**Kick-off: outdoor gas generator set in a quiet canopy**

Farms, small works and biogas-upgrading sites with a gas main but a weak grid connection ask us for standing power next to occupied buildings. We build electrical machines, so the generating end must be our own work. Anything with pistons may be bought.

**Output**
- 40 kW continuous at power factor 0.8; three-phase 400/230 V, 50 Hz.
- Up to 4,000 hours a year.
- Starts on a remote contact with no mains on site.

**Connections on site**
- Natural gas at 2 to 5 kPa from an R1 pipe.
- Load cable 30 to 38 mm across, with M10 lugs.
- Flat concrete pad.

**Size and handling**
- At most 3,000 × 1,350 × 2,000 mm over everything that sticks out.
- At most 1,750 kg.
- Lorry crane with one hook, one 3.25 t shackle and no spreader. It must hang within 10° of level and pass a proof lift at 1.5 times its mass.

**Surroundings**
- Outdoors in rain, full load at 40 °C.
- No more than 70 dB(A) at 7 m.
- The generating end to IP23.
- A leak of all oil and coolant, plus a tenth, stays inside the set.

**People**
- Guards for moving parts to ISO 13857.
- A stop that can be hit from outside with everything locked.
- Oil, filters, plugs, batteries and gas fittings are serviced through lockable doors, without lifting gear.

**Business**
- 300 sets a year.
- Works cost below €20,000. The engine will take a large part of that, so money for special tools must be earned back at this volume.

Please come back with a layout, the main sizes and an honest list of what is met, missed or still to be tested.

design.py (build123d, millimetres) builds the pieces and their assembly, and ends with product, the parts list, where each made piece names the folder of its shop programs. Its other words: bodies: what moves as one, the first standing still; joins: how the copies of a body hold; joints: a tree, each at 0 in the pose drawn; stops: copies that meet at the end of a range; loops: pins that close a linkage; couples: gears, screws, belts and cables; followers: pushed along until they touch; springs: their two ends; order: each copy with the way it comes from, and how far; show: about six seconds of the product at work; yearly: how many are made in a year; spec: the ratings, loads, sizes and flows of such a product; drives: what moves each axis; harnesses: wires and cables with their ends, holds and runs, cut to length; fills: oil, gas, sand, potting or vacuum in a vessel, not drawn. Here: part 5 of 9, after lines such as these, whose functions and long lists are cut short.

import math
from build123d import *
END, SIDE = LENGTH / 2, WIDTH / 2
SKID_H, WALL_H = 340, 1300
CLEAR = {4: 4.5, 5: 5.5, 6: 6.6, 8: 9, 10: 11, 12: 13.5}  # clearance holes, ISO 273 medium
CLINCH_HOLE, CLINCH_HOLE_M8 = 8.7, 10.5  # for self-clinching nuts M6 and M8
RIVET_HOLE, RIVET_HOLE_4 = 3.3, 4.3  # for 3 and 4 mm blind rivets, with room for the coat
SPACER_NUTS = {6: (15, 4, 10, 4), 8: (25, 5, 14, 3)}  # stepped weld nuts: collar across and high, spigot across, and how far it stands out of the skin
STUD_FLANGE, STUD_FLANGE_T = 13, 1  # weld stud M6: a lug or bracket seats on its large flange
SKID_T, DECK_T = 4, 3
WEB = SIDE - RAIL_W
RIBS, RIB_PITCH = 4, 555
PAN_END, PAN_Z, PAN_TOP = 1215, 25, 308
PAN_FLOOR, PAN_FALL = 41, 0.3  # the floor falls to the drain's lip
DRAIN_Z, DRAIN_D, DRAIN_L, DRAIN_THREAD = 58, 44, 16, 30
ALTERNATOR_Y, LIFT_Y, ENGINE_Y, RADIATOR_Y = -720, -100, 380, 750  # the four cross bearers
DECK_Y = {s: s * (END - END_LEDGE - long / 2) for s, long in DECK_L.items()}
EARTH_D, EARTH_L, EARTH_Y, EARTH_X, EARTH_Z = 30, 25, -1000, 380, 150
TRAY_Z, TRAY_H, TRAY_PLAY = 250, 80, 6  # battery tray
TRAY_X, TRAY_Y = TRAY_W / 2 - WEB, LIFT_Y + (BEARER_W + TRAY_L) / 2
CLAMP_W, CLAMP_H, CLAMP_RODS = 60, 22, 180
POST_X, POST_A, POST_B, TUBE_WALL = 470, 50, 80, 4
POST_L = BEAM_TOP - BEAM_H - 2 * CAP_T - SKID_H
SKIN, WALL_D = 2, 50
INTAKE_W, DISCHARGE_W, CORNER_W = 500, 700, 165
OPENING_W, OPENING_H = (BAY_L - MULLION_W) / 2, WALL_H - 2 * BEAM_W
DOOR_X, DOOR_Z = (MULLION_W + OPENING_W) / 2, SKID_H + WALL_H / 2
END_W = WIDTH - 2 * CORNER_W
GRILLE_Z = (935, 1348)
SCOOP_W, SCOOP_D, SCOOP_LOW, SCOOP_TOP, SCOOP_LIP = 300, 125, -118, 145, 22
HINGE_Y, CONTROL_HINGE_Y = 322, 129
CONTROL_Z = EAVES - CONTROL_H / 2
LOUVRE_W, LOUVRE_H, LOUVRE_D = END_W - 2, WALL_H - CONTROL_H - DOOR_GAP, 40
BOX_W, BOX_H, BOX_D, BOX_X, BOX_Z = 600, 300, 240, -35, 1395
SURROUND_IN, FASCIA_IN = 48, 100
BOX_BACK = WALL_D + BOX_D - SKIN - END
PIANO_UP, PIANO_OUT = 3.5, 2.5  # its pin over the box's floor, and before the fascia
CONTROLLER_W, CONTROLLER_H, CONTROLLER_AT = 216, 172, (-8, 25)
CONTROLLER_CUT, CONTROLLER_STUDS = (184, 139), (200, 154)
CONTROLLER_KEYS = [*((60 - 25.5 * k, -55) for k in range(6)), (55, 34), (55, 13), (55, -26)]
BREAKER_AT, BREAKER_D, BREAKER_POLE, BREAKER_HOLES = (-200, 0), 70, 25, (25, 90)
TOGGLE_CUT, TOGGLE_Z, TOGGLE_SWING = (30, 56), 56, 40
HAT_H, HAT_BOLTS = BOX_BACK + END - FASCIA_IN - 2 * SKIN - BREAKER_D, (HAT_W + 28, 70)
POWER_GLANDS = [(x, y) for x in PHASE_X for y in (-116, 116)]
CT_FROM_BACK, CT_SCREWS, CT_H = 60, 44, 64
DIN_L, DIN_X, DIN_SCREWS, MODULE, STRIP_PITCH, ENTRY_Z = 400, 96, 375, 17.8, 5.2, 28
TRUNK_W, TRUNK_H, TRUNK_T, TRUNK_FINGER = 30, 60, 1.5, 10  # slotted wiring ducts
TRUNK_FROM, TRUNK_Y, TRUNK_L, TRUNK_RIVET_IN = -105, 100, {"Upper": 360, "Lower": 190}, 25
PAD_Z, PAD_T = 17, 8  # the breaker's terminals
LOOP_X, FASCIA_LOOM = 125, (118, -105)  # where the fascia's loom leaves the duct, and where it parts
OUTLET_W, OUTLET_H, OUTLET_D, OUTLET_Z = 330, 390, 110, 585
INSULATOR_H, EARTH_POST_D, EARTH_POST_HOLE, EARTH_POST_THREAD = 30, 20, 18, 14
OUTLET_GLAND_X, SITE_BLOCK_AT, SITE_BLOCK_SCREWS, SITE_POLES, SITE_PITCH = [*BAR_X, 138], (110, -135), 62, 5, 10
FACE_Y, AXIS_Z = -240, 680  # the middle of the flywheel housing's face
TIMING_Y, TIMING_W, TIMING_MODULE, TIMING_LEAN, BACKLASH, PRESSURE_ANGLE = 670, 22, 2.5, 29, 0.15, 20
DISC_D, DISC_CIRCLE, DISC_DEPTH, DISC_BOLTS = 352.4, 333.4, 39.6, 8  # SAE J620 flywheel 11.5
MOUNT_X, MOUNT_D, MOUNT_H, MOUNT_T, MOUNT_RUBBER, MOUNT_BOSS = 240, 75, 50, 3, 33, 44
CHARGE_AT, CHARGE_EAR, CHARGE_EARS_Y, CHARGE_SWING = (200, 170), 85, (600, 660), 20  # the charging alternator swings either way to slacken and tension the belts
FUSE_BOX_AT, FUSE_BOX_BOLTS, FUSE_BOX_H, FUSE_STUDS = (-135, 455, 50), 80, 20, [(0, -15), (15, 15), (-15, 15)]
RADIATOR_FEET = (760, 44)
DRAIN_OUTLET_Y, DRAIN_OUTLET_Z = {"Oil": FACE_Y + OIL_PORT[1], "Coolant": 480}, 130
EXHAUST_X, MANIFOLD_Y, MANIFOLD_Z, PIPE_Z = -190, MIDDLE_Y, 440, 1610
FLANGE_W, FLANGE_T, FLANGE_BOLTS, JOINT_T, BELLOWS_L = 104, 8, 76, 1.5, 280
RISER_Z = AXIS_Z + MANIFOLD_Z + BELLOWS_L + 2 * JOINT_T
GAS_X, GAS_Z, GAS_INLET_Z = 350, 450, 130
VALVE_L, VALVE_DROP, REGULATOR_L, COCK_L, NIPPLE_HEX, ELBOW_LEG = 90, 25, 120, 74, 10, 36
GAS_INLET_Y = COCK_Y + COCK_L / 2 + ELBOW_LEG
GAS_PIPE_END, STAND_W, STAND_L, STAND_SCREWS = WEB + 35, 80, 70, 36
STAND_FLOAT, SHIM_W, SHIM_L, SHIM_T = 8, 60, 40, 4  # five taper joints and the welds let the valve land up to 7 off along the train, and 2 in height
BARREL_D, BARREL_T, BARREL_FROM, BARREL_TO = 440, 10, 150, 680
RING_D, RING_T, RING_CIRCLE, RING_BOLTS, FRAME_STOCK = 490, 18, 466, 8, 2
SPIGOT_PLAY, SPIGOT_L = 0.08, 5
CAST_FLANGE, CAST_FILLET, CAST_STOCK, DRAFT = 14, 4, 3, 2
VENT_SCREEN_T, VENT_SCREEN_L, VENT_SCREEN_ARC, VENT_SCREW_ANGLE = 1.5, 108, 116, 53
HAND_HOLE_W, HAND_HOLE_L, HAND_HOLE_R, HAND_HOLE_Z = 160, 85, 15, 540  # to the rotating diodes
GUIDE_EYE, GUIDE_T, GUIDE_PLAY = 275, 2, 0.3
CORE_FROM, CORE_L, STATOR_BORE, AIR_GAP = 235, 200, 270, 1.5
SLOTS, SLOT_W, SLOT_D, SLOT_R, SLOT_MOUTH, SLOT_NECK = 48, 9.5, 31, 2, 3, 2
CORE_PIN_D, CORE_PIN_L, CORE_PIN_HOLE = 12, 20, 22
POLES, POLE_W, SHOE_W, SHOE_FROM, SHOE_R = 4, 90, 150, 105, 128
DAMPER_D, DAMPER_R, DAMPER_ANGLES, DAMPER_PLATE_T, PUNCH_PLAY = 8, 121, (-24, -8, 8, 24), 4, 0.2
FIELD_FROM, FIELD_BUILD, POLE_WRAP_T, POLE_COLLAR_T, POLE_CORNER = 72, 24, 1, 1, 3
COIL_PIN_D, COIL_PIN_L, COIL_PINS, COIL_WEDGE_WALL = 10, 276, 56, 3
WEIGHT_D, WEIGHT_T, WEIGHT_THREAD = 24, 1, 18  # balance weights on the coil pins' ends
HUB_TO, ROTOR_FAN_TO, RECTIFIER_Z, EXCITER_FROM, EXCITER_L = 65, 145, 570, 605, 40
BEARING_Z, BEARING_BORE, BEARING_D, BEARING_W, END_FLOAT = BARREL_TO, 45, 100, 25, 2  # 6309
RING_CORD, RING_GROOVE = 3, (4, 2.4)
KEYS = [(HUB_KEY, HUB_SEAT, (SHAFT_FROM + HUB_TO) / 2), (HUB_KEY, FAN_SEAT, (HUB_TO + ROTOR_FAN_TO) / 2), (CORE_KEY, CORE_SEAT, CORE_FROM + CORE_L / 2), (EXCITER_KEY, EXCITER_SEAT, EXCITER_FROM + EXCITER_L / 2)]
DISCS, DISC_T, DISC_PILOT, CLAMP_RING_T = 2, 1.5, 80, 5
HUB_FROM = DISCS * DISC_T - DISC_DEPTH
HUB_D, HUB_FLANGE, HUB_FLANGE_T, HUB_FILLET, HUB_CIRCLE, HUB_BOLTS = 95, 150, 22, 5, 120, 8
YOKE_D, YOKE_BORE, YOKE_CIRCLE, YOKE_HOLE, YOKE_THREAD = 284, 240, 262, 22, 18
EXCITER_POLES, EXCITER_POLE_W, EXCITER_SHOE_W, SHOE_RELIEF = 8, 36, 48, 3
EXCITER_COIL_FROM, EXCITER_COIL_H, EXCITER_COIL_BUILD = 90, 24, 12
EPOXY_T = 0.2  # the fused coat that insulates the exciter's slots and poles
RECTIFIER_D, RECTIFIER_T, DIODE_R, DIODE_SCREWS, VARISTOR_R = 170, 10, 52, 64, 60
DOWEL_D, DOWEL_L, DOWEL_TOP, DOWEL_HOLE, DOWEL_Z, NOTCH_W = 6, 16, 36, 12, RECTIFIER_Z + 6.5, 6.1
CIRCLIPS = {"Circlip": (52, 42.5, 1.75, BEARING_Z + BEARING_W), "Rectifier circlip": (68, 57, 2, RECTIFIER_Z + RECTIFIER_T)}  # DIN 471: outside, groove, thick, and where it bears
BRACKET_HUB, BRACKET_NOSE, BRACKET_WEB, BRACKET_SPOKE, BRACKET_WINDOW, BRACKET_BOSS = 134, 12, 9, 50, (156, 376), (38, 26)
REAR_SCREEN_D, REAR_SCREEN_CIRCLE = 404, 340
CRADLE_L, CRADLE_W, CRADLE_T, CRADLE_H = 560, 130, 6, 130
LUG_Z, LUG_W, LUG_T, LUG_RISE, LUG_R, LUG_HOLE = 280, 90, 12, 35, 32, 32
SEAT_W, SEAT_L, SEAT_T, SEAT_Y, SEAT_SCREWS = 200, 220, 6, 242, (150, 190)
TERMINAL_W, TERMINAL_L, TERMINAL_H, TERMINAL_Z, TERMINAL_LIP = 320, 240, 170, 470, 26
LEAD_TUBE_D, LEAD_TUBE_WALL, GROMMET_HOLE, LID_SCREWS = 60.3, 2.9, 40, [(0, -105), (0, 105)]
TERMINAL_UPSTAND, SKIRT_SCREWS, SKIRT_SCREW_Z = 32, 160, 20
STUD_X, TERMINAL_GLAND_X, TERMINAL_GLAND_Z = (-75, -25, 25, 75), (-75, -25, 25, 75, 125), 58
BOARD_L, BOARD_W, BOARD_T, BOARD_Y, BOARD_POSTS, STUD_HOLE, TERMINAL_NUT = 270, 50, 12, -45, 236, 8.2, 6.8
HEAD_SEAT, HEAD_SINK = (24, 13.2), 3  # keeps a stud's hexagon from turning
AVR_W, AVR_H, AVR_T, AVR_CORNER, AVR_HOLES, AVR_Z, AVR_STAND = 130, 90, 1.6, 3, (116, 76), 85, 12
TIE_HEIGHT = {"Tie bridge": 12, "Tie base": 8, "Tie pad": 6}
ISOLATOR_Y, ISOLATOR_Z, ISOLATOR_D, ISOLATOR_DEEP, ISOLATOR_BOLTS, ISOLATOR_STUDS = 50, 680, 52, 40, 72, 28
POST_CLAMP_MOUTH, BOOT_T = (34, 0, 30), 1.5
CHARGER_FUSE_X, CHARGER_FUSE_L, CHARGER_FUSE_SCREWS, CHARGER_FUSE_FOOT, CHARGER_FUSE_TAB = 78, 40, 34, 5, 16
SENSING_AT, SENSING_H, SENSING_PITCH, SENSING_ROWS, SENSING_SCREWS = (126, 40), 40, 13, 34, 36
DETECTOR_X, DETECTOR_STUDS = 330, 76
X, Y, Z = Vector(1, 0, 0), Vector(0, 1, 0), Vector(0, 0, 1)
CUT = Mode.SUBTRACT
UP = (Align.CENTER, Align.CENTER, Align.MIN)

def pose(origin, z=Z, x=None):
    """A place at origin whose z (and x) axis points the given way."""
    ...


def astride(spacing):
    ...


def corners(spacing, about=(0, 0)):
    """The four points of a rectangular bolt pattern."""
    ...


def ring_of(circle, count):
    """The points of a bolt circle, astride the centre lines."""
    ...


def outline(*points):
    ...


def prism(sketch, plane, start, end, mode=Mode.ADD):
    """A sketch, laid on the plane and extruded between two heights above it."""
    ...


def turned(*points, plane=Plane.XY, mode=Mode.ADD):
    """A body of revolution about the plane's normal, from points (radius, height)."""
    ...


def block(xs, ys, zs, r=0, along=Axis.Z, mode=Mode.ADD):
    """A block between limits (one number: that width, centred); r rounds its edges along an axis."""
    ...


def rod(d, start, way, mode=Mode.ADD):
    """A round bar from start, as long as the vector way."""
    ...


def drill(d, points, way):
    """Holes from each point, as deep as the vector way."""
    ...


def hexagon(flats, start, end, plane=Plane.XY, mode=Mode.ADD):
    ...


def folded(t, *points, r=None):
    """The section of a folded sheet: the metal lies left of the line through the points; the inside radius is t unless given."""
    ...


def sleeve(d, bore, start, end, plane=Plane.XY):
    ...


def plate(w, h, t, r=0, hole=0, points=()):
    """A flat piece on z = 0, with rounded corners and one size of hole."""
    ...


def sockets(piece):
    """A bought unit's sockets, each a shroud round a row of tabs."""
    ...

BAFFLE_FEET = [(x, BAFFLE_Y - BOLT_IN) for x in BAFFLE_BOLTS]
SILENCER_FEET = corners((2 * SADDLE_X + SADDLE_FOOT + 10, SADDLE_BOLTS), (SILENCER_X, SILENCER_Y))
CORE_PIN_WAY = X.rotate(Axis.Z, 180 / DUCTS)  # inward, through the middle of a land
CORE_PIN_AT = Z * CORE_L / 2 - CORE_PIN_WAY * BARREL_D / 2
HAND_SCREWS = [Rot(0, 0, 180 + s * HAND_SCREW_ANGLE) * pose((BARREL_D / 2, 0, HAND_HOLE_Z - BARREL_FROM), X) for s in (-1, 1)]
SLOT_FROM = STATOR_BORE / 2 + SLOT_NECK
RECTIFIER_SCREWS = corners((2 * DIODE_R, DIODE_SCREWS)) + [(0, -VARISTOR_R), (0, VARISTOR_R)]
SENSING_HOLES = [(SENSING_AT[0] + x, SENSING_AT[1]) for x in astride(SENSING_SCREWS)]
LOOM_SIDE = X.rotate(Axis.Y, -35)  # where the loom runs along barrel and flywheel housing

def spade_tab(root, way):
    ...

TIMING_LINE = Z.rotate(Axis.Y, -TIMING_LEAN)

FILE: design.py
def make_isolator_cover():
    """Clips over the studs; it is notched for the lugs."""
    end = -ISOLATOR_DEEP - 20
    with BuildPart() as cover:
        rod(ISOLATOR_D + 2 * BOOT_T, (0, 0, end), -Z * BOOT_T)
        sleeve(ISOLATOR_D + 2 * BOOT_T, ISOLATOR_D, end, 10 - ISOLATOR_DEEP)
        block(24, 2 * ISOLATOR_D, (end, 0), mode=CUT)
        block((0, ISOLATOR_D), (-ISOLATOR_D, -5), (end, 0), mode=CUT)
    return cover.part


def make_charger_fuse():
    with BuildPart() as holder:
        block(CHARGER_FUSE_SCREWS + 12, 14, (0, CHARGER_FUSE_FOOT), 4)
        block(20, CHARGER_FUSE_L, (0, 26), 3)
        for y in astride(CHARGER_FUSE_L):
            spade_tab((0, y, CHARGER_FUSE_TAB), Y * y)
        drill(CLEAR[5], [(x, 0) for x in astride(CHARGER_FUSE_SCREWS)], Z * CHARGER_FUSE_FOOT)
    return holder.part


def make_sensing_fuse_block():
    """Protects the sensing wires before they leave the alternator's terminal box."""
    with BuildPart() as holder:
        block(4 * SENSING_PITCH, SENSING_ROWS + 16, (0, SENSING_H), 2)
        with GridLocations(SENSING_PITCH, 0, 4, 1):
            block(SENSING_PITCH - 2, 18, (SENSING_H, SENSING_H + 8), 2)  # fuse carriers
        with GridLocations(SENSING_PITCH, SENSING_ROWS, 4, 2):
            block(5, 5, (SENSING_H - 8, SENSING_H), mode=CUT)  # wire entries
        drill(4, [(x, 0) for x in astride(SENSING_SCREWS)], Z * 12)
    return holder.part


def make_fuse_box():
    """One stud feeds two strip fuses under the cover."""
    with BuildPart() as case:
        block(FUSE_BOX_BOLTS + 18, 24, (0, 6), 6)
        block(60, 52, (0, FUSE_BOX_H - 4), 4)
        for x, y in FUSE_STUDS:
            rod(14, (x, y, 0), Z * FUSE_BOX_H)
            rod(6, (x, y, FUSE_BOX_H), Z * 12)
        drill(CLEAR[6], [(x, 0) for x in astride(FUSE_BOX_BOLTS)], Z * 6)
    return case.part


def make_gas_detector():
    with BuildPart() as case:
        block(DETECTOR_STUDS + 18, 30, (0, 3), 5)
        block(56, 60, (0, 35), 5)
        rod(24, (0, 8, 35), Z * 12)  # sensing head
        drill(CLEAR[6], [(x, 0) for x in astride(DETECTOR_STUDS)], Z * 3)
        sockets("Gas detector")
    return case.part


def make_controller():
    with BuildPart() as case:
        block(CONTROLLER_W, CONTROLLER_H, (0, 8), 8)
        fillet(case.edges().group_by(Axis.Z)[-1], 3)
        block((-55, 35), (0, 48), (7, 8), mode=CUT)
        add(make_controller_keypad(), mode=CUT)
        block(CONTROLLER_CUT[0] - 2, CONTROLLER_CUT[1] - 2, (-42, 0), 3)
        for x, y in corners(CONTROLLER_STUDS):
            rod(4, (x, y, 0), -Z * 12)
        sockets("Controller")
    return case.part


def make_controller_display():
    with BuildPart() as glass:
        block((-55, 35), (0, 48), (7, 8))
    return glass.part


def make_controller_keypad():
    """One moulded mat, whose keys stand through the front."""
    with BuildPart() as mat:
        block((-78, 70), (-65, -45), (4, 5))
        block((45, 70), (-65, 44), (4, 5))
        with Locations(CONTROLLER_KEYS):
            turned((0, 5), (7.5, 5), (7.5, 8), (6.5, 9.5), (0, 9.5))
    return mat.part


def make_stop_button_body():
    with BuildPart() as body:
        turned((0, -13), (11, -13), (11, 0), (14.75, 0), (14.75, 10), (13.75, 11), (9.15, 11), (9.15, 5), (0, 5))
    return body.part


def make_stop_button_head():
    with BuildPart() as head:
        rod(40, (0, 0, 20), Z * 19)
        fillet(head.edges().sort_by(Axis.Z)[-1], 9)
        rod(18, (0, 0, 10), Z * 10)
    return head.part


def make_stop_button_contacts():
    with BuildPart() as contacts:
        block(29.5, 29.5, (-19, -13), 2)
        with GridLocations(10, 0, 2, 1):
            block(9.7, 38, (-47, -19))
        with GridLocations(10, 38, 2, 2):
            block(4.5, 12, (-41, -36.5), mode=CUT)  # wire entries
    return contacts.part


def make_device_nut():
    with BuildPart() as nut:
        sleeve(29, 22, 0, 5)
        with PolarLocations(15, 6):
            Cylinder(1.5, 5, align=UP, mode=CUT)
    return nut.part


def make_lamp_body():
    with BuildPart() as body:
        turned((0, -42), (11, -42), (11, 0), (14.5, 0), (14.5, 3), (0, 3))
        with GridLocations(10, 0, 2, 1):
            block(4.5, 4.5, (-42, -34), mode=CUT)  # wire entries
    return body.part


def make_lamp_lens():
    with BuildPart() as lens:
        rod(27, (0, 0, 3), Z * 9)
        fillet(lens.edges().sort_by(Axis.Z)[-1], 3.6)
    return lens.part


def make_key_switch_body():
    with BuildPart() as body:
        turned((0, -16), (11, -16), (11, 0), (15, 0), (15, 7.5), (13.5, 9), (9.6, 9), (9.6, 2), (0, 2))
    return body.part


def make_key_switch_lock():
    with BuildPart() as lock:
        rod(19, (0, 0, 2), Z * 8.5)
        block(2, 8, (10, 24))
        block(2, 24, (22, 42), 7, Axis.X)
        rod(5, (-1, 0, 37), X * 2, CUT)
    return lock.part


def make_key_switch_contacts():
    with BuildPart() as contacts:
        block(30, 34, (-20, -16))
        block(10, 38, (-45, -20))
        with GridLocations(0, 38, 1, 2):
            block(4.5, 12, (-41, -36.5), mode=CUT)  # wire entries
    return contacts.part


BREAKER_TERMINALS = [(k * BREAKER_POLE, s * 58) for k in (-1, 0, 1) for s in (-1, 1)]


def make_breaker_case():
    with BuildPart() as case:
        block(76, 130, (0, BREAKER_D))
        with Locations(BREAKER_TERMINALS):
            block(17.5, 15, (PAD_Z, BREAKER_D), mode=CUT)
            rod(7, (0, 0, PAD_Z), -Z * 14, CUT)
        block(13, 19.8, (TOGGLE_Z - 10, BREAKER_D), mode=CUT)
        rod(5.1, (-10, 0, TOGGLE_Z), X * 20, CUT)
        drill(5.4, corners(BREAKER_HOLES), Z * BREAKER_D)
        drill(9.5, [(x, y, BREAKER_D) for x, y in corners(BREAKER_HOLES)], -Z * 10)
    return case.part


def make_breaker_pad():
    return plate(16.5, 14, PAD_T, 0, 6, [(0, 0)])


def make_breaker_shield():
    """Clips over one row of terminals, with a barrier between the phases."""
    with BuildPart() as shield:
        block(76, (65, 92), (0, BREAKER_D))
        with GridLocations(BREAKER_POLE, 0, 3, 1):
            block(BREAKER_POLE - BOOT_T, (65, 92 - BOOT_T), (0, BREAKER_D), mode=CUT)
            block(16, (65, 92), (0, PAD_Z + PAD_T + 14), mode=CUT)
        block(76, (50, 92), (BREAKER_D, BREAKER_D + BOOT_T))
    return shield.part


def make_breaker_toggle():
    with BuildPart() as toggle:
        rod(18, (-6.3, 0, 0), X * 12.6)
        rod(5, (-9.9, 0, 0), X * 19.8)
        block(12.6, 9, (0, 36), 2, Axis.X)
    return toggle.part


def make_current_transformer():
    with BuildPart() as case:
        block(50, CT_SCREWS + 12, (0, 8), 3)
        block(50, 28, (0, CT_H), 3)
        with GridLocations(10, 0, 2, 1):
            block(4.5, 4.5, (CT_H - 8, CT_H), mode=CUT)  # wire entries
        rod(22, (0, -14, 34), Y * 28, CUT)
        drill(4, [(0, y) for y in astride(CT_SCREWS)], Z * 8)
    return case.part


def make_din_rail():
    """EN 60715 hat rail, 35 x 7.5."""
    with BuildPart() as rail:
        prism(folded(1, (-17.5, 6.5), (-13.5, 6.5), (-13.5, 0), (13.5, 0), (13.5, 6.5), (17.5, 6.5), r=0.8), Plane.YZ, -DIN_L / 2, DIN_L / 2)
        with BuildSketch():
            with GridLocations(DIN_SCREWS, 0, 2, 1):
                SlotOverall(15, 5.3)
        extrude(amount=1, mode=CUT)
    return rail.part


RAIL_DEVICES = {  # width, height, depth, the nose's height, the shoulder's depth, and wire entries at the top and at the bottom
    "Rail end stop": (8, 45, 30, 30, 24, 0), "Battery charger": (40, 125, 113, 110, 100, 3), "Miniature breaker": (MODULE, 85, 68, 45, 44, 1),
    "Engine breaker": (MODULE, 85, 68, 45, 44, 1), "Control relay": (MODULE, 85, 60, 45, 44, 2), "Sensing strip": (24.8, 48, 42, 33, 32, 4),
    "Supply strip": (9 * STRIP_PITCH, 48, 42, 33, 32, 9), **dict.fromkeys(("Terminal strip", "Mains strip"), (7 * STRIP_PITCH, 48, 42, 33, 32, 7))}
JUMPERS = {"Supply strip": (5, 8), "Mains strip": (6, 7)}  # the first and the last pole under a plug-in jumper bar
RAIL_ROW = {"left": "Rail end stop", "G1": "Battery charger", "Q4": "Miniature breaker", "Q1": "Miniature breaker", "Q2": "Engine breaker",
            **dict.fromkeys(("K1", "K2", "K3", "K4"), "Control relay"), "X5": "Sensing strip", "X1": "Supply strip", **dict.fromkeys(("X2", "X3"), "Terminal strip"), "X4": "Mains strip", "right": "Rail end stop"}
RAIL_WIDTHS = [RAIL_DEVICES[kind][0] for kind in RAIL_ROW.values()]
RAIL_X = {mark: DIN_X + (sum(RAIL_WIDTHS[:k]) - sum(RAIL_WIDTHS[k + 1:])) / 2 for k, mark in enumerate(RAIL_ROW)}
BRANCH_X = {mark: TRUNK_FINGER * round(RAIL_X[mark] / TRUNK_FINGER) for mark in list(RAIL_ROW)[1:-1]}


def entry_height(kind):
    """A deep device has its terminals near its front."""
    return max(ENTRY_Z, RAIL_DEVICES[kind][4] - 16)


def wire_entries(w, h, count, z):
    with Locations([((k + 0.5) * w / count - w / 2, y, z) for k in range(count) for y in astride(h)]):
        block(min(0.75 * w / count, 7), 16, 7, mode=CUT)


def make_rail_device(kind):
    """A module on a 35 rail that runs along x, with the rail's face at z = 5.5."""
    w, h, deep, nose, shoulder, entries = RAIL_DEVICES[kind]
    with BuildPart() as case:
        block(w, h, (0, shoulder + 5.5))
        block(w, nose, (0, deep + 5.5))
        block(w, 32, (0, 5.5), mode=CUT)
        block(w, 35.2, (4.3, 5.5), mode=CUT)
        if entries:
            wire_entries(w, h, entries, entry_height(kind))
        if kind in JUMPERS:
            first, last = JUMPERS[kind]
            block(((first - 1) * STRIP_PITCH + 1 - w / 2, last * STRIP_PITCH - 1 - w / 2), 4, (deep + 5.5, deep + 7.5))
    return case.part


def make_site_terminal_block():
    with BuildPart() as case:
        block(SITE_BLOCK_SCREWS + 12, 22, (0, 4), 3)
        block(SITE_POLES * SITE_PITCH, 22, (0, 18))
        wire_entries(SITE_POLES * SITE_PITCH, 22, SITE_POLES, 10)
        drill(CLEAR[4], [(x, 0) for x in astride(SITE_BLOCK_SCREWS)], Z * 4)
    return case.part


def trunk_rivets(length):
    return [(TRUNK_RIVET_IN, 0), (length - TRUNK_RIVET_IN, 0)]


def make_wiring_duct(length):
    """It starts at x = 0; a finger is broken out where a branch leaves."""
    with BuildPart() as duct:
        block((0, length), TRUNK_W, (0, TRUNK_H))
        block((0, length), TRUNK_W - 2 * TRUNK_T, (TRUNK_T, TRUNK_H), mode=CUT)
        with Locations([(0, y, TRUNK_H - 4) for y in astride(TRUNK_W)]):
            block((0, length), 1.2, (-2, 0), mode=CUT)  # the lid catches here
        with Locations([(x, 0) for x in range(TRUNK_FINGER, length, TRUNK_FINGER)]):
            block(4, TRUNK_W, (12, TRUNK_H), mode=CUT)
        with Locations([(x - TRUNK_FROM, 0) for x in (*BRANCH_X.values(), *(LOOP_X + x for x in astride(TRUNK_FINGER)))]):
            block(TRUNK_FINGER, TRUNK_W, (12, TRUNK_H), mode=CUT)
        drill(RIVET_HOLE_4, trunk_rivets(length), Z * TRUNK_T)
    return duct.part


def make_duct_lid(length):
    side = [(TRUNK_W / 2 + y, TRUNK_H + z) for y, z in ((0, 0), (0, -4), (-0.5, -4), (0.3, -6), (1, -6), (1, TRUNK_T))]
    with BuildPart() as lid:
        prism(outline(*side, *[(-y, z) for y, z in side[::-1]]), Plane.YZ, 0, length)
    return lid.part


def tie_saddle(long, wide, high):
    block(long, wide, (0, high), 2)
    block(6, wide, (high - 4, high - 2), mode=CUT)


def make_tie_base():
    with BuildPart() as base:
        tie_saddle(20, 14, TIE_HEIGHT["Tie base"])
        shank(6, 10)
    return base.part


def make_tie_pad():
    with BuildPart() as pad:
        block(28, 28, (0, 1.5), 2)
        tie_saddle(12, 12, TIE_HEIGHT["Tie pad"])
    return pad.part


def make_busbar_insulator():
    with BuildPart() as post:
        rod(24, (0, 0, 0), Z * INSULATOR_H)
        prism(outline(*ring_of(30, 8)), Plane.XY, 9, 21)
        rod(6, (0, 0, 0), Z * 12, CUT)
        rod(6, (0, 0, INSULATOR_H), -Z * 12, CUT)
    return post.part


def gland(d, flats, high, thread, cable):
    with BuildPart() as body:
        hexagon(flats, 0, 0.25 * high)
        turned((0, -thread), (d / 2, -thread), (d / 2, 0.35 * high), (flats / 2 - 1, 0.35 * high), (flats / 2 - 1, 0.8 * high), (cable / 2 + 2, high), (0, high))
        hexagon(flats, 0.35 * high, 0.7 * high)
        Hole(cable / 2)
    return body.part


def make_gland_m20():
    return gland(20, 25, 27, 9, 9)


def make_gland_m25():
    return gland(25, 32, 32, 10, 14)


def make_gland_m50():
    return gland(50, 60, 52, 15, 36)


# ======== Standard parts

FLANGE_HEADS = {4: (7, 4.6, 10), 5: (8, 5.4, 11.8), 6: (10, 6.6, 14.2), 8: (13, 8.1, 18), 10: (15, 9.2, 22.3), 12: (16, 11.5, 26.6)}  # DIN 6921: flats, height, flange
HEX_HEADS = {8: (13, 5.3), 10: (16, 6.4), 12: (18, 7.5)}  # ISO 4017
CONICAL_WASHERS = {6: (14, 1.5), 8: (18, 2), 10: (23, 2.5)}  # DIN 6796: across and thick; they are drawn pressed flat


def shank(d, length):
    turned((0, -length), (d / 2 - 0.6, -length), (d / 2, 0.6 - length), (d / 2, 0), (0, 0))


def flanged_hexagon(d, high):
    flats, _, collar = FLANGE_HEADS[d]
    hexagon(flats, 0, high)
    rod(collar, (0, 0, 0), Z * 0.2 * d)


def make_flange_bolt(d, length):
    with BuildPart() as bolt:
        flanged_hexagon(d, FLANGE_HEADS[d][1])
        shank(d, length)
    return bolt.part


def make_flange_nut(d):
    with BuildPart() as nut:
        flanged_hexagon(d, d)
        Hole(d / 2)
    return nut.part


def make_hex_bolt(d, length):
    with BuildPart() as bolt:
        with BuildSketch():
            RegularPolygon(HEX_HEADS[d][0] / 2, 6, major_radius=False)
        extrude(amount=HEX_HEADS[d][1])
        shank(d, length)
    return bolt.part


def make_hex_nut(d, flats, high):
    with BuildPart() as nut:
        with BuildSketch():
            RegularPolygon(flats / 2, 6, major_radius=False)
            Circle(d / 2, mode=CUT)
        extrude(amount=high)
    return nut.part


def make_button_screw(d, length):
    head, flats = {4: (7.6, 2.5), 5: (9.5, 3), 6: (10.5, 4), 8: (14, 5)}[d]  # ISO 7380
    high = 0.55 * d
    with BuildPart() as screw:
        with BuildSketch(Plane.XZ):
            with BuildLine():
                Polyline((0.24 * head, high), (0, high), (0, 0), (head / 2, 0), (head / 2, 0.15 * high))
                RadiusArc((0.24 * head, high), (head / 2, 0.15 * high), 0.6 * head)
            make_face()
        revolve(axis=Axis.Z)
        shank(d, length)
        hexagon(flats, 0.4 * high, high, mode=CUT)
    return screw.part


def make_tapping_screw():
    """ISO 7049, 4.8 x 13."""
    with BuildPart() as screw:
        turned((0, -13), (0.5, -13), (2.4, -9.2), (2.4, 0), (4.55, 0), (4.55, 2.3), (3.05, 4), (0, 4))
    return screw.part


def make_cap_screw(d, length):
    with BuildPart() as screw:
        rod(1.5 * d + 1, (0, 0, 0), Z * d)
        shank(d, length)
        hexagon(round(0.8 * d), d / 2, d, mode=CUT)
    return screw.part


def make_terminal_screw(d, length):
    """Its captive conical washer keeps the pressure on a lug as the copper settles."""
    across, thick = CONICAL_WASHERS[d]
    with BuildPart() as screw:
        rod(across, (0, 0, 0), Z * thick)
        with Locations((0, 0, thick)):
            add(make_cap_screw(d, length))
    return screw.part


def make_washer_nut(d):
    """With a captive conical washer."""
    across, thick = CONICAL_WASHERS[d]
    with BuildPart() as nut:
        rod(across, (0, 0, 0), Z * thick)
        hexagon(HEX_HEADS[d][0], thick, thick + 0.8 * d)
        Hole(d / 2)
    return nut.part


def make_clinch_nut():
    with BuildPart() as nut:
        turned((3, -0.9), (CLINCH_HOLE / 2, -0.9), (CLINCH_HOLE / 2, 0), (5.5, 0), (5.5, 4), (3, 4))
    return nut.part


def make_clinch_nut_m8():
    with BuildPart() as nut:
        turned((4, -1.4), (CLINCH_HOLE_M8 / 2, -1.4), (CLINCH_HOLE_M8 / 2, 0), (6.35, 0), (6.35, 5.5), (4, 5.5))
    return nut.part


def make_spacer_nut(d):
    """Its spigot passes through skin and gasket, so that the bolt tightens on steel."""
    collar, high, spigot, proud = SPACER_NUTS[d]
    with BuildPart() as nut:
        sleeve(collar, d, 0, high)
        sleeve(spigot, d, -SKIN - proud, 0)
    return nut.part


def make_weld_stud(d, length):
    with BuildPart() as stud:
        add(make_stud(d, length))
        Cylinder(STUD_FLANGE / 2, STUD_FLANGE_T, align=UP)
    return stud.part


def make_stud(d, length):
    with BuildPart() as stud:
        turned((0, 0), (d / 2, 0), (d / 2, length - 0.6), (d / 2 - 0.6, length), (0, length))
    return stud.part


def make_rivet(d, grip):
    rim, high, crown = 0.875 * d, 0.6 * d, 0.94 * d
    with BuildPart() as rivet:
        with BuildSketch(Plane.XZ):
            with BuildLine():
                RadiusArc((0, high), (rim, 0), crown)
                Polyline((rim, 0), (d / 2, 0), (d / 2, -grip), (rim, -grip))
                RadiusArc((rim, -grip), (0, -grip - high), crown)
                Line((0, -grip - high), (0, high))
            make_face()
        revolve(axis=Axis.Z)
    return rivet.part


def make_battery_rod():
    with BuildPart() as stud:
        rod(8, (0, 0, 0), -Z * 220)
    return stud.part


def make_key(size):
    wide, high, long, _ = size
    with BuildPart() as key:
        with BuildSketch():
            SlotOverall(long, wide)
        extrude(amount=high)
    return key.part


def make_bearing_ring(d, bore):
    with BuildPart() as ring:
        sleeve(d, bore, 0, BEARING_W)
    return ring.part


def make_bearing_o_ring():
    with BuildPart() as ring:
        Torus((BEARING_D + RING_CORD) / 2, RING_CORD / 2)
    return ring.part


def make_circlip(kind):
    outside, groove, thick, _ = CIRCLIPS[kind]
    with BuildPart() as clip:
        sleeve(outside, groove, 0, thick)
        block(6, (0, outside), (0, thick), mode=CUT)
    return clip.part


def make_dowel():
    with BuildPart() as pin:
        Cylinder(DOWEL_D / 2, DOWEL_L, align=UP)
        chamfer(pin.edges().filter_by(GeomType.CIRCLE), 0.6)
    return pin.part


def make_core_pin():
    with BuildPart() as pin:
        sleeve(CORE_PIN_D, CORE_PIN_D - 5, 0, CORE_PIN_L)
        block((0, CORE_PIN_D), 1, (0, CORE_PIN_L), mode=CUT)
    return pin.part


# ======== Where each copy sits, what joins it, and the step at which it goes in

PLACES, BODIES = {}, {"frame": []}
JOINS, JOINTS, STOPS, LOOPS, FOLLOWERS, SPRINGS = [], [], [], [], [], []
GLANDS, MARKED = {}, {}  # the glands of each cable way; the copies that wires end on, by their marks
HOME, FLIP, HALF_TURN = Location(), Rot(180, 0, 0), Rot(0, 0, 180)
WELD_NUT, CLINCH_NUT = "Weld nut M8", "Clinch nut M6"


def copy(piece, place, on=None, join="weld"):
    """Places one more copy of a piece, joined to the copies named in on, and gives its name."""
    PLACES.setdefault(piece, []).append(place)
    name = f"{piece}-{len(PLACES[piece])}"
    JOINS.extend([name, other, join] for other in ([on] if isinstance(on, str) else on or []))
    return name


def point(frame, p=(0, 0, 0)):
    return [round(c, 3) for c in (frame * Pos(p)).position]


def toward(frame, way):
    return [round(c, 6) + 0 for c in (frame * Pos(way)).position - frame.position]


def put(copies, *moves, frame=HOME, **words):
    """A step of the order; the moves lead from the copies' place outward."""
    step = {"put": [copies] if isinstance(copies, str) else list(copies), **words}
    if len(moves) == 1:
        return step | {"from": toward(frame, moves[0].normalized()), "travel": round(moves[0].length, 1)}
    return step | ({"path": [toward(frame, move) for move in moves]} if moves else {})


def group(name, steps, *moves, frame=HOME):
    """A sub-assembly that is built aside and then put in."""
    return [{"group": name, "steps": steps}, put("@" + name, *moves, frame=frame)]


def members(steps):
    return [name for step in steps for name in (members(step["steps"]) if "group" in step else step["put"]) if name[0] != "@"]


def singly(step):
    return [step | {"put": [name]} for name in step["put"]]


def screws(kind, frame, points, z, way=Z, on=None, join="weld", out=()):
    """Like screws or nuts that seat on the points, lifted by z, and come from the given way; out: further moves into the open."""
    length = int(kind.rpartition("x")[2]) if kind.rpartition("x")[2].isdigit() else 16
    return put([copy(kind, frame * pose(Vector(p) + Z * z, way), on, join) for p in points], way * (length + 3), *out, frame=frame)


def bolts(kind, frame, points, z, way, grip, out=(), nut_out=(), nut="Flange nut"):
    """Screws through a stack that is grip thick, each with its nut."""
    nut += " " + kind.split()[-1].partition("x")[0]
    return [screws(kind, frame, points, z, way, out=out), screws(nut, frame, [Vector(p) - way * grip for p in points], z, -way, out=nut_out or out)]


def glands(lane, size, frame, points, z, way, *out, wall=SKIN):
    bodies = screws(f"Gland M{size}", frame, points, z, way)
    GLANDS[lane] = bodies["put"]
    return [bodies, screws(f"Gland nut M{size}", frame, [Vector(p) - way * wall for p in points], z, -way, out=out)]


def joint(name, kind, on, copies, frame, at, axis, span=None, **words):
    """A body of the same name, and the joint on which it moves."""
    BODIES[name] = list(copies)
    JOINTS.append({"name": name, "type": kind, "on": on, "moves": name, "at": point(frame, at), "axis": toward(frame, axis), **({"range": list(span)} if span else {}), **words})


def stop(name, at, *between):
    STOPS.append({"joint": name, "at": at, "between": list(between)})


def facing(x, y, z):
    """A frame that looks out of the control end: x to the right, y up."""
    return pose((x, y, z), -Y, X)


def on_gas_line(y):
    return pose((GAS_X, y, GAS_Z), Z, -Y)


ENGINE, ALTERNATOR = Pos(0, FACE_Y, AXIS_Z), facing(0, FACE_Y, AXIS_Z)
WALLS = {"left": pose((-SIDE, LIFT_Y, DOOR_Z), X, Y), "right": pose((SIDE, LIFT_Y, DOOR_Z), -X, -Y)}  # z inward, y up
DOORS = {"left engine": WALLS["left"] * Pos(DOOR_X, 0), "left alternator": WALLS["left"] * HALF_TURN * Pos(DOOR_X, 0),
         "right engine": WALLS["right"] * HALF_TURN * Pos(DOOR_X, 0), "right alternator": WALLS["right"] * Pos(DOOR_X, 0)}
CONTROL, LOUVRE, REAR = pose((0, -END, CONTROL_Z), Y, -X), pose((0, -END, SKID_H + LOUVRE_H / 2), Y, -X), facing(0, END, DOOR_Z)
HINGES = {name: [at * Pos(OPENING_W / 2, s * HINGE_Y) * FLIP for s in (-1, 1)] for name, at in DOORS.items()}
HINGES["control"] = [CONTROL * Pos(END_W / 2, s * CONTROL_HINGE_Y) * FLIP for s in (-1, 1)]
TERMINALS, BOX, BATTERIES = Pos(0, FACE_Y - TERMINAL_Z, AXIS_Z + SEAT_Y), facing(BOX_X, BOX_BACK + SKIN, BOX_Z), Pos(TRAY_X, TRAY_Y, TRAY_Z + DECK_T)
FASCIA, BREAKER_SEAT = facing(BOX_X, FASCIA_IN - END, BOX_Z), BOX * Pos(*BREAKER_AT, SKIN + HAT_H)
PIANO = FASCIA * pose((0, PIANO_UP - BOX_H / 2, PIANO_OUT), Y, X)
SCOOP_BACK, OUTLET_BACK, OUTLET_Y, POST_IN = SIDE - SKIN - SCOOP_D, SIDE - SKIN - OUTLET_D, INTAKE_W / 2 - END, POST_X - POST_A / 2
OUTLET, HATCH = pose((OUTLET_BACK, OUTLET_Y, OUTLET_Z), X, Y), pose((SIDE, OUTLET_Y, OUTLET_Z), X, Y)
ISOLATOR, FUSE_BOX = pose((-POST_IN, ISOLATOR_Y, ISOLATOR_Z), -X, -Y), ENGINE * pose(FUSE_BOX_AT, -X, -Y)
TRUNKS = {name: BOX * Pos(TRUNK_FROM, s * TRUNK_Y, SKIN) for name, s in zip(TRUNK_L, (1, -1))}
CHARGER, HANGER = ENGINE * Pos(CHARGE_AT[0], 0, CHARGE_AT[1]), Pos(EXHAUST_X, FACE_Y + MANIFOLD_Y, RISER_Z + FLANGE_T)
EARTH_ROW = {"outlet": EARTH_Y - 5, "box": EARTH_Y + 45, "alternator": EARTH_Y + 95}  # each bond has its own boss on the intake deck
SAFETY_Y, SILL_X = OUTLET_Y - 130, SIDE - WALL_D - 20


def on_scoop(level, y):
    return f"Air scoop-{3 + level}", (SCOOP_BACK, y, GRILLE_Z[level] + 50), -X, -Z


def on_outlet_box(y):
    return [("Outlet box-1", (OUTLET_BACK, y, OUTLET_Z + z), -X, -Z) for z in (135, -90)]


BRIDGES = {  # the tie bridges of each cable way: what each is welded to, where, its upright and the cables' way
    "power": [*[("Control box-1", point(BOX, (x, POWER_GLANDS[1][1], 0)), Y, X) for x in (55, 235)], on_scoop(1, OUTLET_Y), on_scoop(0, OUTLET_Y)],
    "loop": [("Control box-1", point(BOX, (LOOP_X, BOX_H / 2, 95)), -Z, -Y)],
    "outlet bond": on_outlet_box(EARTH_ROW["outlet"]),
    "box bond": [*[on_scoop(level, OUTLET_Y + 95) for level in (1, 0)], *on_outlet_box(EARTH_ROW["box"])],
    "site": [on_scoop(0, OUTLET_Y + OUTLET_GLAND_X[-1]), ("Outlet box-1", point(OUTLET, (OUTLET_GLAND_X[-1], 30, SKIN)), X, -Z)],
    "wall": [on_scoop(0, SAFETY_Y), *on_outlet_box(SAFETY_Y)],
    "sill": [("Intake deck-1", (POST_IN - 20, -1100, SKID_H), Z, Y), *[("Right rail cap-1", (SILL_X, y, SKID_H), Z, Y) for y in (-810, -600, -390)],
             ("Middle bearer-1", (POST_IN - 20, LIFT_Y - 14, SKID_H), Z, Y), ("Right rail cap-1", (SILL_X, 190, SKID_H), Z, Y)],
    "post": [("Lifting post-2", (POST_IN, LIFT_Y + 20, z), -X, Z) for z in (500, 800, 1100, 1400)],
    "barrel": [("Stator barrel-1", Vector(0, y, AXIS_Z) + LOOM_SIDE * BARREL_D / 2, LOOM_SIDE, Y) for y in (-740, -490)]}
TIES = {lane: [copy("Tie bridge", pose(at, up, along), on) for on, at, up, along in row] for lane, row in BRIDGES.items()}


def bridged(host):
    """Welds its tie bridges to a copy."""
    return [put(name, up * 20) for lane, row in BRIDGES.items() for name, (on, _, up, _) in zip(TIES[lane], row) if on == host]


def marked(mark, piece, place, on=None, join="weld"):
    MARKED[mark] = copy(piece, place, on, join)
    return MARKED[mark]


def weld_skid():
    pan = [copy("Floor pan", Pos(0, DECK_T - PAN_END, PAN_FLOOR) * Rot(PAN_FALL, 0, 0)), copy("Pan end wall", facing(0, DECK_T - PAN_END, (PAN_TOP + PAN_Z) / 2), "Floor pan-1")]
    steps = [put(pan[0]), put(pan[1], -Y * 30), put(copy("Drain socket", facing(0, -PAN_END, DRAIN_Z), pan[1]), -Y * 30)]
    rails, tops = [copy("Left skid rail", Pos(-SIDE, 0), pan), copy("Right skid rail", Pos(SIDE, 0), pan)], []
    for s, rail in zip((-1, 1), rails):
        ribs = [copy("Skid rib", pose((s * SIDE, (k - (RIBS - 1) / 2) * RIB_PITCH, 0), Y * s, X * -s), rail) for k in range(RIBS)]
        tops.append(copy(rail.split()[0] + " rail cap", Pos(s * SIDE, 0), [rail, *ribs]))
        steps += group(rail[:-2].lower(), [put(rail), put(ribs, X * s * 100), put(tops[-1], X * s * 100)], X * s * 100)
    kinds = {ALTERNATOR_Y: "Mount bearer", LIFT_Y: "Middle bearer", ENGINE_Y: "Mount bearer", RADIATOR_Y: "Radiator bearer"}
    bearers = [copy(kind, Pos(0, y, SKID_H) * FLIP, rails) for y, kind in kinds.items()]
    nuts = screws("Weld nut M10", Pos(0, RADIATOR_Y), corners(RADIATOR_FEET), SKID_H - SKID_T, -Z, bearers[3])
    steps += [put(bearers[:3], Z * 100), *group("radiator bearer", [put(bearers[3]), nuts], Z * 100)]
    for s, kind, feet, beside in ((-1, "Intake deck", BAFFLE_FEET, bearers[0]), (1, "Discharge deck", SILENCER_FEET, bearers[3])):
        floor = copy(kind, Pos(0, DECK_Y[s], SKID_H) * FLIP, [*rails, beside])
        steps += group(kind.lower(), [put(floor), screws(WELD_NUT, HOME, feet, SKID_H - DECK_T, -Z, floor)], Z * 60)
        steps.append(put(copy("Skid end plate", Rot(0, 0, 90 + 90 * s) * Pos(0, -END), [*rails, *tops, floor]), Y * s * 150))
    shelf = copy("Battery tray", Pos(TRAY_X, TRAY_Y, TRAY_Z), [rails[0], bearers[1]])
    steps += group("battery tray", [put(shelf), screws(WELD_NUT, Pos(TRAY_X, TRAY_Y), [(s * CLAMP_RODS / 2, 0) for s in (-1, 1)], TRAY_Z, -Z, shelf)], Z * 120)
    inlet = copy("Gas inlet pipe", Pos(GAS_X, GAS_INLET_Y, GAS_INLET_Z), rails[1])
    steps += [put(inlet, -X * 50, Z * 300), put(copy("Gas inlet socket", Pos(GAS_PIPE_END, GAS_INLET_Y, GAS_INLET_Z), inlet), X * 70),
              put(copy("Gas union tail", Pos(GAS_X, GAS_INLET_Y, GAS_Z - ELBOW_LEG), inlet), Z * 30),
              put(copy("Gas valve stand", Pos(GAS_X, ENGINE_Y, GAS_Z - VALVE_DROP - SHIM_T) * FLIP, bearers[2]), Z * 30),
              put(copy("Earth boss", pose((WEB + SKID_T, EARTH_Y, EARTH_Z), X), rails[1]), X * 100),
              put([marked(f"{bond} boss", "Earth boss", Pos(EARTH_X, y, SKID_H), "Intake deck-1") for bond, y in EARTH_ROW.items()], Z * 30),
              put([copy("Hose tail", pose((WEB, y, DRAIN_OUTLET_Z), -X), rails[1]) for y in DRAIN_OUTLET_Y.values()], -X * 20, Z * 300),
              put([copy("Drain socket", pose((WEB + SKID_T, y, DRAIN_OUTLET_Z), X), rails[1]) for y in DRAIN_OUTLET_Y.values()], X * 100)]
    posts = [copy("Lifting post", Pos(s * POST_X, LIFT_Y, SKID_H), [top, bearers[1]]) for s, top in zip((-1, 1), tops)]  # welded all round, astride the rail's web
    caps = [copy("Lifting cap", Pos(s * POST_X, LIFT_Y, SKID_H + POST_L), post) for s, post in zip((-1, 1), posts)]
    steps += [put(posts, Z * 30), put(caps, Z * 30), put(copy("Isolator plate", ISOLATOR, posts[0]), X * 30),
              *[step for host in ("Intake deck-1", tops[1], bearers[1], posts[1]) for step in bridged(host)]]
    return [*group("skid", steps), put(copy("Drain plug", facing(0, -PAN_END - DRAIN_L, DRAIN_Z)), -Y * 130),
            put([copy("Drain plug", pose((WEB + SKID_T + DRAIN_L, y, DRAIN_OUTLET_Z), X)) for y in DRAIN_OUTLET_Y.values()], X * 100),
            screws("Flange bolt M10x20", HOME, [(WEB + SKID_T + EARTH_L, EARTH_Y)], EARTH_Z, X)]


def on_axis(z):
    return ALTERNATOR * Pos(0, 0, z)


def on_poles(count, r, z):
    return [ALTERNATOR * Rot(0, 0, 360 * k / count) * pose((r, 0, z), X, Z) for k in range(count)]


def round_axis(count, z):
    return [on_axis(z) * Rot(0, 0, 360 * k / count) for k in range(count)]


RECTIFIER = on_axis(RECTIFIER_Z) * FLIP


def wind_rotor(shaft):
    """The pole core with its torch-brazed damper cage goes on the shaft; then it is insulated, wound and wedged."""
    middle, crown = CORE_FROM + CORE_L / 2, Pos(STATOR_BORE / 2 - AIR_GAP - SHOE_R, 0)
    core = copy("Rotor core", on_axis(CORE_FROM), shaft, "press")
    plates = [copy("Damper plate", on_axis(z), core, "glue") for z in (CORE_FROM - DAMPER_PLATE_T, CORE_FROM + CORE_L)]
    bars = [copy("Damper bar", at * crown * Rot(0, 0, angle) * Pos(DAMPER_R, 0), plates, "solder") for at in round_axis(POLES, middle) for angle in DAMPER_ANGLES]
    steps = group("pole core", [put(core), put(plates[0], Y * 20), put(plates[1], -Y * 20), put(bars, Y * 230)], Y * 500)
    for at in on_poles(POLES, FIELD_FROM, middle):
        wrap, under = copy("Pole wrap", at, core, "glue"), at * Pos(0, 0, SHOE_FROM - POLE_COLLAR_T - FIELD_FROM)
        steps += [put(wrap, in_place="wound"), *[put(copy("Pole collar", under * turn, core, "glue"), X * 140, frame=under * turn) for turn in (HOME, HALF_TURN)],
                  put(copy("Field coil", at, wrap, "glue"), in_place="wound")]
    pins = [copy("Coil pin", at * Pos(SHOE_FROM + COIL_PIN_D / 2, y), core, "glue") for at in round_axis(POLES, middle) for y in astride(COIL_PINS)]
    return [*steps, put(pins, Y * 280), put([copy("Coil wedge", at, core, "glue") for at in round_axis(POLES, CORE_FROM)], Y * 250)]

def wind_stator(barrel):
    """Lined, wound, wedged and impregnated before it is pressed into the barrel."""
    core, slots = copy("Stator core", on_axis(CORE_FROM), barrel, "press"), [at * Pos(SLOT_FROM, 0) for at in round_axis(SLOTS, CORE_FROM)]
    liners = [copy("Slot liner", at * Pos(SLOT_D, 0), core, "glue") for at in slots]
    return [put(core), put(liners, Y * 220), put(copy("Stator winding", on_axis(CORE_FROM), liners[0], "glue"), in_place="wound"),
            put([copy("Slot wedge", at, core, "glue") for at in slots], Y * 280)]


def balance_rotor():
    """Wound, wired and impregnated, with hub, discs and fan on, the rotor is spun and corrected in two planes to ISO 21940 G2.5: 900 g mm in each."""
    steps = []
    for s in (-1, 1):
        end = on_axis(CORE_FROM + CORE_L / 2) * pose((s * COIL_PINS / 2, SHOE_FROM + COIL_PIN_D / 2, s * COIL_PIN_L / 2), Z * s, Y)
        steps += [put(copy("Balance weight", end), Z * 5, X * 100, frame=end), screws("Cap screw M5x16", end, [(0, 0)], WEIGHT_T, out=[X * 100])]
    return steps


def build_rotor():
    shaft = copy("Rotor shaft", ALTERNATOR)
    keys = [put(copy(f"Key {size[0]}x{size[1]}", ALTERNATOR * pose((0, seat / 2 - size[3], z), Y, Z)), Z * 30) for size, seat, z in KEYS]
    clips = [copy(kind, on_axis(z), shaft, "snap") for kind, (*_, z) in CIRCLIPS.items()]
    exciter = copy("Exciter rotor core", on_axis(EXCITER_FROM), shaft, "press")
    rectifier = [put(copy("Rectifier disc", on_axis(RECTIFIER_Z), shaft, "press")),
                 put([copy(f"{kind} diode block", RECTIFIER * Pos(s * DIODE_R, 0)) for s, kind in ((1, "Forward"), (-1, "Reverse"))], Y * 30),
                 put([copy("Varistor", RECTIFIER * Pos(0, s * VARISTOR_R)) for s in (-1, 1)], Y * 30), screws("Cap screw M5x16", RECTIFIER, RECTIFIER_SCREWS, 6)]
    return [put(shaft), keys[2], *wind_rotor(shaft), put(copy("Dowel", ALTERNATOR * pose((0, DOWEL_TOP, DOWEL_Z), -Y), shaft, "press"), Z * 30),
            *group("rectifier", rectifier, -Y * 180), put(clips[1], -Y * 140), keys[3],
            *group("exciter armature", [put(exciter), put(copy("Exciter rotor winding", on_axis(EXCITER_FROM), exciter, "glue"), in_place="wound")], -Y * 140),
            keys[1], put(copy("Rotor fan", on_axis(HUB_TO), shaft, "press"), Y * 180),
            keys[0], put(copy("Coupling hub", on_axis(HUB_FROM), shaft, "press"), Y * 100),
            *[put(copy("Coupling disc", on_axis(HUB_FROM - DISC_T * (k + 1))), Y * 20) for k in range(DISCS)],
            put(copy("Disc clamp ring", on_axis(-DISC_DEPTH - CLAMP_RING_T)), Y * 20),
            screws("Flange bolt M12x30", ALTERNATOR, ring_of(HUB_CIRCLE, HUB_BOLTS), -DISC_DEPTH - CLAMP_RING_T, -Z), *balance_rotor(),
            put([copy("Bearing inner ring", on_axis(BEARING_Z), shaft, "press"), copy("Bearing outer ring", on_axis(BEARING_Z))], -Y * 50),
            put(clips[0], -Y * 20)]


def build_alternator(rotor):
    barrel, top = copy("Stator barrel", on_axis(BARREL_FROM)), TERMINALS
    tube, pin = copy("Lead tube", top, barrel), on_axis(CORE_FROM) * pose(CORE_PIN_AT, CORE_PIN_WAY, Z)
    yoke = copy("Exciter stator core", on_axis(EXCITER_FROM))
    field = [put(copy("Exciter field coil", at, yoke, "glue"), in_place="wound") for at in on_poles(EXCITER_POLES, EXCITER_COIL_FROM + EPOXY_T, EXCITER_FROM + EXCITER_L / 2)]
    bracket = [put(copy("Bearing bracket", on_axis(BARREL_TO))),
               put(copy("Bearing O-ring", on_axis(BEARING_Z + BEARING_W / 2), ["Bearing outer ring-1", "Bearing bracket-1"], "press"), Y * 60), *group("exciter stator", [put(yoke), *field], Y * 60),
               screws("Cap screw M6x55", ALTERNATOR, ring_of(YOKE_CIRCLE, 4), EXCITER_FROM, -Z)]
    box, board = copy("Terminal box", top), top * Pos(0, BOARD_Y, SKIN + INSULATOR_H)
    posts, studs = [(s * BOARD_POSTS / 2, 0) for s in (-1, 1)], [(x, 0) for x in STUD_X]
    wall = top * facing(0, TERMINAL_L / 2 - SKIN, AVR_Z)
    terminals = [put(box), screws(CLINCH_NUT, top, LID_SCREWS, TERMINAL_H - SKIN, -Z, box, "press"),
                 *[screws(CLINCH_NUT, top, [(s * (TERMINAL_W / 2 - SKIN), y) for y in astride(SKIRT_SCREWS)], SKIRT_SCREW_Z, X * -s, box, "press") for s in (-1, 1)],
                 put(copy("Lead grommet", top * Pos(0, 0, SKIN), box, "snap"), Z * 200),
                 put([copy("Busbar insulator", board * Pos(x, y, -INSULATOR_H)) for x, y in posts], Z * 200),
                 screws("Flange bolt M6x12", board, posts, -INSULATOR_H - SKIN, -Z),
                 *group("terminal board", [put(copy("Terminal board", board)), screws("Terminal stud M8x40", board, studs, HEAD_SINK, -Z),
                                           screws("Terminal nut M8", board, studs, BOARD_T) | {"travel": 35}], Z * 200),
                 screws("Flange bolt M6x20", board, posts, BOARD_T),
                 put(copy("Sensing fuse block", top * Pos(*SENSING_AT, SKIN)), -Y * 20, Z * 200), screws("Button screw M4x12", top, SENSING_HOLES, 0, -Z),
                 screws("Board spacer", wall, corners(AVR_HOLES), 0), screws("Button screw M4x6", wall, corners(AVR_HOLES), -SKIN, -Z),
                 put(copy("Voltage regulator board", wall * Pos(0, 0, AVR_STAND)), -Y * 30, Z * 200),
                 screws("Button screw M4x6", wall, corners(AVR_HOLES), AVR_STAND + AVR_T, out=(Z * 30, Y * 200)),
                 *glands("alternator", 20, top, [(x, -TERMINAL_L / 2) for x in TERMINAL_GLAND_X], TERMINAL_GLAND_Z, -Y)]
    return [put(barrel), put(copy("Barrel ring", on_axis(BARREL_FROM), barrel), Y * 30), put(copy("Barrel ring", on_axis(BARREL_TO) * FLIP, barrel), -Y * 30),
            put(copy("Alternator cradle", Pos(0, ALTERNATOR_Y, SKID_H + MOUNT_H), barrel), -Z * 150), *bridged(barrel),
            put(marked("cradle boss", "Earth boss", facing(MOUNT_X - 25, ALTERNATOR_Y - CRADLE_W / 2, SKID_H + MOUNT_H + 40), "Alternator cradle-1"), -Y * 30),
            put(copy("Alternator lug", ALTERNATOR * pose((0, BARREL_D / 2, LUG_Z), -X, Z), barrel), Z * 50),
            put(tube, Z * 50), put(copy("Terminal box seat", top * FLIP, [barrel, tube]), Z * 50),
            *group("stator", wind_stator(barrel), Y * 360), put(copy("Core pin", pin, [barrel, "Stator core-1"], "press"), -Z * 30, frame=pin),
            put(copy("Air guide", on_axis(BARREL_FROM + SPIGOT_L + GUIDE_PLAY), barrel, "glue"), Y * 20),
            *group("rotor", rotor, Y * 610), *group("bearing bracket", bracket, -Y * 150),
            screws("Flange bolt M10x30", ALTERNATOR, ring_of(RING_CIRCLE, RING_BOLTS), BARREL_TO + CAST_FLANGE),
            put(copy("Inlet screen", on_axis(BARREL_TO + BRACKET_WEB)), -Y * 50),
            screws("Flange bolt M6x12", ALTERNATOR, ring_of(REAR_SCREEN_CIRCLE, 4), BARREL_TO + BRACKET_WEB + VENT_SCREEN_T),
            put(copy("Diode cover", on_axis(HAND_HOLE_Z) * HALF_TURN), -X * 120), *[screws("Flange bolt M6x12", on_axis(BARREL_FROM) * at, [(0, 0)], VENT_SCREEN_T) for at in HAND_SCREWS],
            put(copy("Flywheel adapter", ALTERNATOR), Y * 230),
            put(copy("Air filter stand", ALTERNATOR), Z * 100),
            *singly(screws("Hex bolt M10x30", ALTERNATOR, [(x, y, -SKID_T * (y > abs(x))) for x, y in ring_of(RING_CIRCLE, RING_BOLTS)], BARREL_FROM - CAST_FLANGE, -Z)),
            *group("terminal box", terminals, Z * 100),
            *[screws("Flange bolt M6x12", top, [(s * SEAT_SCREWS[0] / 2, y) for y in astride(SEAT_SCREWS[1])], SKIN, out=(Z * 60, X * s * 150)) for s in (-1, 1)]]


def timing_gear(piece, centre, turn=0):
    return copy(piece, ENGINE * pose(Y * TIMING_Y + centre, Y, TIMING_LINE) * Rot(0, 0, turn))
